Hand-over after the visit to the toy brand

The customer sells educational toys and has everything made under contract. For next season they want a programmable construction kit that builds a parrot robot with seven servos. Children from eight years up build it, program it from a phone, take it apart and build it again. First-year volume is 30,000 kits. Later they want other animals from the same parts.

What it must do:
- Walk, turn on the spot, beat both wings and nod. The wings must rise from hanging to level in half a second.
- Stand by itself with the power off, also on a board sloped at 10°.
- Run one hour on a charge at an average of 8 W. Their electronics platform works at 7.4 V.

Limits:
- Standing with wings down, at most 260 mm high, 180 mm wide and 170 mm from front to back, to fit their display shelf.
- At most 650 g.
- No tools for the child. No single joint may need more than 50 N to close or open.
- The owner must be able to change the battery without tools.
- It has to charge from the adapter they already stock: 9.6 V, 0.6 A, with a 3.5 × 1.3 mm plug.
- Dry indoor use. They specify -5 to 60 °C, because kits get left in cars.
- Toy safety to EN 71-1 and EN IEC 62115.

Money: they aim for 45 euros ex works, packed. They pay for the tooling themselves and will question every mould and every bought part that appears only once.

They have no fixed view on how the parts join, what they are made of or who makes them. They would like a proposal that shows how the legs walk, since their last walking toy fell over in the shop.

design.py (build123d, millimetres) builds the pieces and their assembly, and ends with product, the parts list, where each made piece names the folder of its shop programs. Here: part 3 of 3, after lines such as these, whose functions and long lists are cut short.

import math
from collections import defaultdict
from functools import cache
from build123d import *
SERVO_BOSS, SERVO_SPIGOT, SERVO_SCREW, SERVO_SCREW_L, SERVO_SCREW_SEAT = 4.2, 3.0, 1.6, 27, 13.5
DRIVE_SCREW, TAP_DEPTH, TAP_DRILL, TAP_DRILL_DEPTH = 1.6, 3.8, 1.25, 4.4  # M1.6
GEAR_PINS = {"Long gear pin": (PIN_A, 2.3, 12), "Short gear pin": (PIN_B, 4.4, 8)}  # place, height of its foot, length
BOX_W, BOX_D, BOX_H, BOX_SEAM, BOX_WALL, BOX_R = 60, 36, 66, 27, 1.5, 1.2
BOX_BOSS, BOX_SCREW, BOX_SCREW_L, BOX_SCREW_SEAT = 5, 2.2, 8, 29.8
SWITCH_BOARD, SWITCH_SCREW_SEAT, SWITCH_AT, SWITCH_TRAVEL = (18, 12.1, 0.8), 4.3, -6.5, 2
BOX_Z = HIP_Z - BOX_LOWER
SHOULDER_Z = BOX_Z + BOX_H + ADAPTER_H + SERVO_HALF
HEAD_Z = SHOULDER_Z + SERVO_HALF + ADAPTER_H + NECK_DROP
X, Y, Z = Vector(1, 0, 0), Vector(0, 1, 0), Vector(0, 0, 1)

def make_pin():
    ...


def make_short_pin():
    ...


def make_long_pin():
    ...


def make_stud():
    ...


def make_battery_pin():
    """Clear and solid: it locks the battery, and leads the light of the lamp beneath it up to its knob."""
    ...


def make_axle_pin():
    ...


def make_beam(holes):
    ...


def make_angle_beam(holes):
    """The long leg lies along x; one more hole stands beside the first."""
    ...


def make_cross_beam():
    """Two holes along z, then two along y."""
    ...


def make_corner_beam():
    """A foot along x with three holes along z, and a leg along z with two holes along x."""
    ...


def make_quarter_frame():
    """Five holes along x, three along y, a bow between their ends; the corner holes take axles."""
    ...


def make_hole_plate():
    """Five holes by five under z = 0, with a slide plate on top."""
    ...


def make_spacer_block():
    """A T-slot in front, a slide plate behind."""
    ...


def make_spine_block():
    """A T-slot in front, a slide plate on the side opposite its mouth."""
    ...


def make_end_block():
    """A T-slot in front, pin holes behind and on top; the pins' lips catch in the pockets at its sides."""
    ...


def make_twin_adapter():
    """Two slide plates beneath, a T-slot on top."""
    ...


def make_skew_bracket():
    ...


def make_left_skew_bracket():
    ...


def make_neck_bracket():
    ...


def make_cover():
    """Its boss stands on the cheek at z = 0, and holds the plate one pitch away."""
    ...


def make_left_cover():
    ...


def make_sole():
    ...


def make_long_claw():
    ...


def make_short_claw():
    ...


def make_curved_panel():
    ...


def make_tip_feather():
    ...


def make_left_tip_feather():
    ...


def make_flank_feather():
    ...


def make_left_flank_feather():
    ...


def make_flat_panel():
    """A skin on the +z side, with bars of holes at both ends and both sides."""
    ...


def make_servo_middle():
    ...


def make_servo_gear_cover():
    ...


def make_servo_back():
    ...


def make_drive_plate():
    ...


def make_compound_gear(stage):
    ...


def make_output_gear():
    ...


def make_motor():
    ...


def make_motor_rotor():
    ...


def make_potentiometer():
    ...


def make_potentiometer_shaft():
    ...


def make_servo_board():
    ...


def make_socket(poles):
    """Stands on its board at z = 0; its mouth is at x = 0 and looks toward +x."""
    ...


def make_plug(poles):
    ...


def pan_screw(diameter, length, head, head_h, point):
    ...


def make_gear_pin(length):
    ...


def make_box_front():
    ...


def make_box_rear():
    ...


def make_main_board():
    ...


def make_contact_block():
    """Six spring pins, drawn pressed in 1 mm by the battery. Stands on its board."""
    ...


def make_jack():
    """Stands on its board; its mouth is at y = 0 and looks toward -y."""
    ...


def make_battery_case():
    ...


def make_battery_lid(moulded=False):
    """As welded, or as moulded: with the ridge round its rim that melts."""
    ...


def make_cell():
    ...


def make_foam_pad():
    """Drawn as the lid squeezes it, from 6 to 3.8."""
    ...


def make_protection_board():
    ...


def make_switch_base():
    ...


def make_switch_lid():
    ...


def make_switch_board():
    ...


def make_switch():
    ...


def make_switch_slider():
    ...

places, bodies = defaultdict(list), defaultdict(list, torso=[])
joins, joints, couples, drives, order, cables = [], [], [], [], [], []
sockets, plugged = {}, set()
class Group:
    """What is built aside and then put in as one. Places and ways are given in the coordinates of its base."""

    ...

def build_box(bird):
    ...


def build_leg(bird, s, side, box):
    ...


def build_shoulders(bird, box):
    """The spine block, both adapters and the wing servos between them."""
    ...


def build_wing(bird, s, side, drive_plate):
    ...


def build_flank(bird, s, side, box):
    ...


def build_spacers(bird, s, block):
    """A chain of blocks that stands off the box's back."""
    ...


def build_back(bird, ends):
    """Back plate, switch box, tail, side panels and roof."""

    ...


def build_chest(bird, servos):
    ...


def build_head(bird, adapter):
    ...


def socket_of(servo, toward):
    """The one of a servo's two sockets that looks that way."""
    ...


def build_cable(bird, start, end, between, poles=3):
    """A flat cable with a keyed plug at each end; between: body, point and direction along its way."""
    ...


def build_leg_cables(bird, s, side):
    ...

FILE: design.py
def build_upper_cables(bird):
    top = BOX_Z + BOX_H
    for s, side in SIDES:
        build_cable(bird, sockets[f"box {side} wing"], socket_of(f"{side} wing", -Z),
                    [("torso", (s * 40, 29, top - 10), (0, 0.5, 1)), ("torso", (s * 31, 32, top + 2), (-s, 0, 0.3))])
    build_cable(bird, sockets["box head"], socket_of("head", Z),
                [("torso", (40, 32, top - 26), (0, 1, 0.1)), ("torso", (37, 58, top - 6), (0, 1, 1)), ("torso", (26, 66, top + 9), (-1, -0.2, 0.4)),
                 ("torso", (15, 62, SHOULDER_Z + 2), (0, 0, 1)), ("torso", (12, 66, HEAD_Z - 6), (0, 0.2, 1)), ("head", (11, 45, HEAD_Z + 23), (0, -1, 0))])
    build_cable(bird, sockets["box switch"], sockets["switch"],
                [("torso", (40, 31, BOX_Z + 25), (0, 1, 0.7)), ("torso", (30, 44, BOX_Z + 36), (-1, 0.7, 0.2)),
                 ("torso", (6, 55, top - 14), (-0.3, 0, 1)), ("torso", (0, 55, top + 4), (0, 0, 1))], poles=2)


SIDES = [(1, "right"), (-1, "left")]
# The servo turns 118 each way. Where a joint's own two links meet sooner, its range ends there.
# With the other leg at rest the feet meet from about 60 at a hip and 70 at an ankle, so the main board's controller keeps them apart.
ANKLE_IN, ANKLE_OUT, HEAD_RANGE = 118, 90, [-7, 118]
WING_RANGES = {"right": [-3, 108], "left": [-3, 103]}  # the neck bracket's drive block stands out on the left
CORE = 1.2  # each core of the flat cables, AWG 24


def build_bird():
    bird = Group("", "torso")
    front, rear = build_box(bird)
    for s, side in SIDES:
        build_leg(bird, s, side, rear)
        build_leg_cables(bird, s, side)
    ends = {s: build_spacers(bird, s, rear) for s, _ in SIDES}
    adapter, servos = build_shoulders(bird, rear)
    build_back(bird, ends)
    build_head(bird, adapter)
    build_upper_cables(bird)
    for s, side in SIDES:
        build_flank(bird, s, side, front)
        build_wing(bird, s, side, servos[s][1])
    build_chest(bird, servos)


def copies(name, piece):
    return [place * piece for place in places[name]]


GREY, RED, YELLOW, BLACK, GREEN = "#929396 plastic", "#dc2f1a plastic", "#f2d22b plastic", "#29292b plastic", "#62b322 plastic"
ACETAL, STEEL, NYLON, PBT = "acetal (POM)", "alloy steel 42CrMo4", "PA6-GF30", "PBT-GF30"


def made(folder, finish, material="ABS"):
    return {"folder": folder, "material": material, "finish": finish}


def bought(name, finish, material, grams):
    return {"bought": name, "finish": finish, "material": material, "grams": grams}


MOTOR = "brushed DC motor N10, 12 x 10 x 12, with brass pinion, 7.4 V 17500 rpm, 3.2 mN m at stall"
SENSOR = "potentiometer 5 k, 10 mm, without stops"
SWITCH = "slide switch MSS22D18, 12 V 0.1 A"

if __name__ == "__main__":
    build_bird()
    pin, quarter_frame, cover, left_cover = make_pin(), make_quarter_frame(), make_cover(), make_left_cover()
    assembly = Compound(children=[
        *copies("Control box front", make_box_front()),  # Control box front
        *copies("Control box rear", make_box_rear()),  # Control box rear
        *copies("Main board", make_main_board()),  # Main board
        *copies("Contact block", make_contact_block()),  # Contact block
        *copies("Charging jack", make_jack()),  # Charging jack
        *copies("Box screw", pan_screw(BOX_SCREW, BOX_SCREW_L, 4.2, 1.8, 1.8)),  # Box screw
        *copies("Battery case", make_battery_case()),  # Battery case
        *copies("Battery lid", make_battery_lid()),  # Battery lid
        *copies("Cell", make_cell()),  # Cell
        *copies("Foam pad", make_foam_pad()),  # Foam pad
        *copies("Protection board", make_protection_board()),  # Protection board
        *copies("Battery pin", make_battery_pin()),  # Battery pin
        *copies("Switch box base", make_switch_base()),  # Switch box base
        *copies("Switch box lid", make_switch_lid()),  # Switch box lid
        *copies("Switch board", make_switch_board()),  # Switch board
        *copies("Power switch", make_switch()),  # Power switch
        *copies("Switch slider", make_switch_slider()),  # Switch slider
        *copies("Switch screw", pan_screw(SERVO_SCREW, 6, 3, 1.3, 1.3)),  # Switch screw
        *copies("Servo middle case", make_servo_middle()),  # Servo middle case
        *copies("Servo gear cover", make_servo_gear_cover()),  # Servo gear cover
        *copies("Servo back", make_servo_back()),  # Servo back
        *copies("Servo board", make_servo_board()),  # Servo board
        *copies("Servo motor", make_motor()),  # Servo motor
        *copies("Motor rotor", make_motor_rotor()),  # Motor rotor
        *copies("Potentiometer", make_potentiometer()),  # Potentiometer
        *copies("Potentiometer shaft", make_potentiometer_shaft()),  # Potentiometer shaft
        *copies("Long gear pin", make_gear_pin(GEAR_PINS["Long gear pin"][2])),  # Long gear pin
        *copies("Short gear pin", make_gear_pin(GEAR_PINS["Short gear pin"][2])),  # Short gear pin
        *copies("First gear", make_compound_gear(0)),  # First gear
        *copies("Second gear", make_compound_gear(1)),  # Second gear
        *copies("Third gear", make_compound_gear(2)),  # Third gear
        *copies("Output gear", make_output_gear()),  # Output gear
        *copies("Drive plate", make_drive_plate()),  # Drive plate
        *copies("Drive screw, thread lock", pan_screw(DRIVE_SCREW, 4, 3.2, 1.3, 0.2)),  # Drive screw, thread lock
        *copies("Case screw", pan_screw(SERVO_SCREW, SERVO_SCREW_L, 3, 1.3, 1.3)),  # Case screw
        *copies("Socket 2-pin", make_socket(2)),  # Socket 2-pin
        *copies("Socket 3-pin", make_socket(3)),  # Socket 3-pin
        *copies("Socket 4-pin", make_socket(4)),  # Socket 4-pin
        *copies("Plug 2-pin", make_plug(2)),  # Plug 2-pin
        *copies("Plug 3-pin", make_plug(3)),  # Plug 3-pin
        *copies("Sole", make_sole()),  # Sole
        *copies("Hole plate", make_hole_plate()),  # Hole plate
        *copies("Long claw", make_long_claw()),  # Long claw
        *copies("Short claw", make_short_claw()),  # Short claw
        *copies("Right-hand skew bracket", make_skew_bracket()),  # Right-hand skew bracket
        *copies("Left-hand skew bracket", make_left_skew_bracket()),  # Left-hand skew bracket
        *copies("Right-hand ankle cover", cover),  # Right-hand ankle cover
        *copies("Left-hand ankle cover", left_cover),  # Left-hand ankle cover
        *copies("Right-hand shoulder cover", cover),  # Right-hand shoulder cover
        *copies("Left-hand shoulder cover", left_cover),  # Left-hand shoulder cover
        *copies("Neck bracket", make_neck_bracket()),  # Neck bracket
        *copies("Twin adapter", make_twin_adapter()),  # Twin adapter
        *copies("Spine block", make_spine_block()),  # Spine block
        *copies("Spacer block", make_spacer_block()),  # Spacer block
        *copies("End block", make_end_block()),  # End block
        *copies("Chest frame", quarter_frame),  # Chest frame
        *copies("Beak frame", quarter_frame),  # Beak frame
        *copies("Beam 3", make_beam(3)),  # Beam 3
        *copies("Beam 5", make_beam(5)),  # Beam 5
        *copies("Beam 6", make_beam(6)),  # Beam 6
        *copies("Beam 9", make_beam(9)),  # Beam 9
        *copies("Beam 11", make_beam(11)),  # Beam 11
        *copies("Angle beam 3", make_angle_beam(3)),  # Angle beam 3
        *copies("Angle beam 4", make_angle_beam(4)),  # Angle beam 4
        *copies("Cross beam", make_cross_beam()),  # Cross beam
        *copies("Corner beam", make_corner_beam()),  # Corner beam
        *copies("Curved panel", make_curved_panel()),  # Curved panel
        *copies("Right-hand tip feather", make_tip_feather()),  # Right-hand tip feather
        *copies("Left-hand tip feather", make_left_tip_feather()),  # Left-hand tip feather
        *copies("Right-hand flank feather", make_flank_feather()),  # Right-hand flank feather
        *copies("Left-hand flank feather", make_left_flank_feather()),  # Left-hand flank feather
        *copies("Flat panel", make_flat_panel()),  # Flat panel
        *copies("Pin", pin),  # Pin
        *copies("Grey pin", pin),  # Grey pin
        *copies("Short pin", make_short_pin()),  # Short pin
        *copies("Long pin", make_long_pin()),  # Long pin
        *copies("Axle pin", make_axle_pin()),  # Axle pin
        *copies("Eye stud", make_stud()),  # Eye stud
    ])

    product = {
        "name": "Seven-servo parrot robot, a toy construction kit",
        "yearly": 30000,
        "pieces": {
            "Control box front": made("box_front", GREY),
            "Control box rear": made("box_rear", GREY),
            "Main board": made("main_board", "green", "FR4"),
            "Contact block": bought("spring pin connector 2 x 3, 2.54 pitch, 1 mm working stroke, 3.5 A a pin", "black plastic", "PA6", 0.8),
            "Charging jack": bought("DC jack 3.5 x 1.3, 12 V 2 A", "black plastic", "PA6", 0.6),
            "Box screw": {"bought": "TAPPING 2.2x8"},
            "Battery case": made("battery_case", GREY),
            "Battery lid": made("battery_lid", GREY) | {"set": True},
            "Cell": bought("lithium polymer battery cell 703048, 3.7 V 1.2 Ah, 10 C", "aluminium", "aluminium", 22),
            "Foam pad": bought("self-adhesive foam pad 24 x 28, 6 thick when free", "black rubber", "foam", 0.2),
            "Protection board": made("protection_board", "green", "FR4"),
            "Battery pin": made("battery_pin", "clear", "PC"),
            "Switch box base": made("switch_base", GREY),
            "Switch box lid": made("switch_lid", GREY),
            "Switch board": made("switch_board", "green", "FR4"),
            "Power switch": bought(SWITCH, "steel", "steel", 0.3),
            "Switch slider": bought(SWITCH, "black plastic", "PA6", 0.05),
            "Switch screw": {"bought": "TAPPING 1.6x6"},
            "Servo middle case": made("servo_middle", BLACK, "PC-ABS"),
            "Servo gear cover": made("servo_gear_cover", BLACK, PBT),
            "Servo back": made("servo_back", BLACK, "PC-ABS"),
            "Servo board": made("servo_board", "green", "FR4"),
            "Servo motor": bought(MOTOR, "steel", "steel", 4.2),
            "Motor rotor": bought(MOTOR, "brass", "brass", 1.8),
            "Potentiometer": bought(SENSOR, "black plastic", "PA6", 0.7),
            "Potentiometer shaft": bought(SENSOR, "black plastic", "PA6", 0.15),
            "Long gear pin": bought("hardened and ground steel pin 1.5 x 12", "steel", "bearing steel 100Cr6", 0.17),
            "Short gear pin": bought("hardened and ground steel pin 1.5 x 8", "steel", "bearing steel 100Cr6", 0.11),
            "First gear": made("first_gear", "white plastic", ACETAL),
            "Second gear": made("second_gear", "steel", STEEL),
            "Third gear": made("third_gear", "steel", STEEL),
            "Output gear": made("output_gear", "steel", STEEL),
            "Drive plate": made("drive_plate", BLACK, NYLON),
            "Drive screw, thread lock": {"bought": "ISO7045 M1.6x4"},
            "Case screw": {"bought": "TAPPING 1.6x27"},
            "Socket 2-pin": bought("SMD side-entry socket, 2 poles at 2.0 pitch, 3 A", "white plastic", "PA6", 0.15),
            "Socket 3-pin": bought("SMD side-entry socket, 3 poles at 2.0 pitch, 3 A", "white plastic", "PA6", 0.2),
            "Socket 4-pin": bought("SMD side-entry socket, 4 poles at 2.0 pitch, 3 A", "white plastic", "PA6", 0.25),
            "Plug 2-pin": bought("plug with grip, 2 poles at 2.0 pitch, 3 A, crimped on its cable", "white plastic", "PA6", 0.15),
            "Plug 3-pin": bought("plug with grip, 3 poles at 2.0 pitch, 3 A, crimped on its cable", "white plastic", "PA6", 0.2),
            "Sole": made("sole", GREY),
            "Hole plate": made("hole_plate", GREY),
            "Long claw": made("long_claw", YELLOW),
            "Short claw": made("short_claw", YELLOW),
            "Right-hand skew bracket": made("skew_bracket", GREY),
            "Left-hand skew bracket": made("left_skew_bracket", GREY),
            "Right-hand ankle cover": made("cover", YELLOW),
            "Left-hand ankle cover": made("left_cover", YELLOW),
            "Right-hand shoulder cover": made("cover", BLACK),
            "Left-hand shoulder cover": made("left_cover", BLACK),
            "Neck bracket": made("neck_bracket", GREY),
            "Twin adapter": made("twin_adapter", GREY),
            "Spine block": made("spine_block", GREY),
            "Spacer block": made("spacer_block", GREY),
            "End block": made("end_block", GREY),
            "Chest frame": made("quarter_frame", RED),
            "Beak frame": made("quarter_frame", YELLOW),
            "Beam 3": made("beam_3", GREY),
            "Beam 5": made("beam_5", RED),
            "Beam 6": made("beam_6", GREY),
            "Beam 9": made("beam_9", RED),
            "Beam 11": made("beam_11", RED),
            "Angle beam 3": made("angle_beam_3", GREY),
            "Angle beam 4": made("angle_beam_4", GREY),
            "Cross beam": made("cross_beam", GREY),
            "Corner beam": made("corner_beam", GREY),
            "Curved panel": made("curved_panel", BLACK),
            "Right-hand tip feather": made("tip_feather", BLACK),
            "Left-hand tip feather": made("left_tip_feather", BLACK),
            "Right-hand flank feather": made("flank_feather", BLACK),
            "Left-hand flank feather": made("left_flank_feather", BLACK),
            "Flat panel": made("flat_panel", BLACK),
            "Pin": made("pin", RED, ACETAL),
            "Grey pin": made("pin", GREY, ACETAL),
            "Short pin": made("short_pin", GREEN, ACETAL),
            "Long pin": made("long_pin", YELLOW, ACETAL),
            "Axle pin": made("axle_pin", GREY, ACETAL),
            "Eye stud": made("stud", RED, ACETAL),
        },
        "bodies": dict(bodies),
        # Every snap comes apart again by hand: the lips of the pins and the detents of the slide plates are ramps.
        "joins": joins,
        "joints": joints,
        "couples": couples,
        "drives": drives,
        "stops": [{"joint": "power switch", "at": end, "between": ["Switch slider-1", "Power switch-1"]} for end in (-SWITCH_TRAVEL, 0)],
        "balances": True,  # it is meant to walk, but its step has still to be worked out; it stands without power, up to a slope of 14 degrees
        # Supply rails
        #   Battery, 7.4 V 1.2 Ah, 12 A at most: two cells in series, protection board with a thermistor, two spring pins a pole (7 A)
        #     and one for the thermistor, 7 A fuse on the main board.
        #   Servo bus, 7.4 V, 2 A at work: behind a P-channel transistor, which the switch box turns on softly.
        #     A stalled servo draws 0.85 A, 0.97 on a full battery: 1.9 A through a leg's first plug, and 6.8 A if all seven stall.
        #     Each servo port has a resettable fuse that holds 2 A, ahead of its 3 A plugs and AWG 24 cores.
        #   Logic, 3.3 V: 0.1 A from the main board's regulator for controller and radio; 10 mA from each servo's own.
        #   Charger inlet, 9.6 V 0.6 A: DC jack to the two-cell charger on the main board, which charges only from 0 to 45 degrees Celsius.
        # Each motor hangs on the H-bridge, and each potentiometer on the converter input, of its servo's board.
        # Cables: box to each hip, hip to its ankle, box to each wing, box to the head (ground, 7.4 V, data); box to the switch (two cores).
        "cables": cables,
        "order": order,
        "show": [
            {"move": {"right ankle": -14, "left ankle": 14, "right wing": 35, "left wing": 15, "head": 15}, "seconds": 0.7},
            {"move": {"right hip": 18, "left hip": 18}, "seconds": 0.7},
            {"move": {"right ankle": 14, "left ankle": -14, "right wing": 15, "left wing": 35, "head": -5}, "seconds": 0.8},
            {"move": {"right hip": -18, "left hip": -18}, "seconds": 0.8},
            {"move": {"right hip": 0, "left hip": 0, "right ankle": 0, "left ankle": 0, "right wing": 100, "left wing": 100, "head": 35}, "seconds": 1},
            {"move": {"right wing": 30, "left wing": 30, "head": 0}, "seconds": 0.6},
            {"move": {"right wing": 100, "left wing": 100, "head": 35}, "seconds": 0.6},
            {"move": {"right wing": 0, "left wing": 0, "head": 0}, "seconds": 0.8},
        ],
        "spec": {"grams": 550, "volts": 7.4, "watts": 8, "run_hours": 1, "celsius": [-5, 60], "use": "toy"},
    }
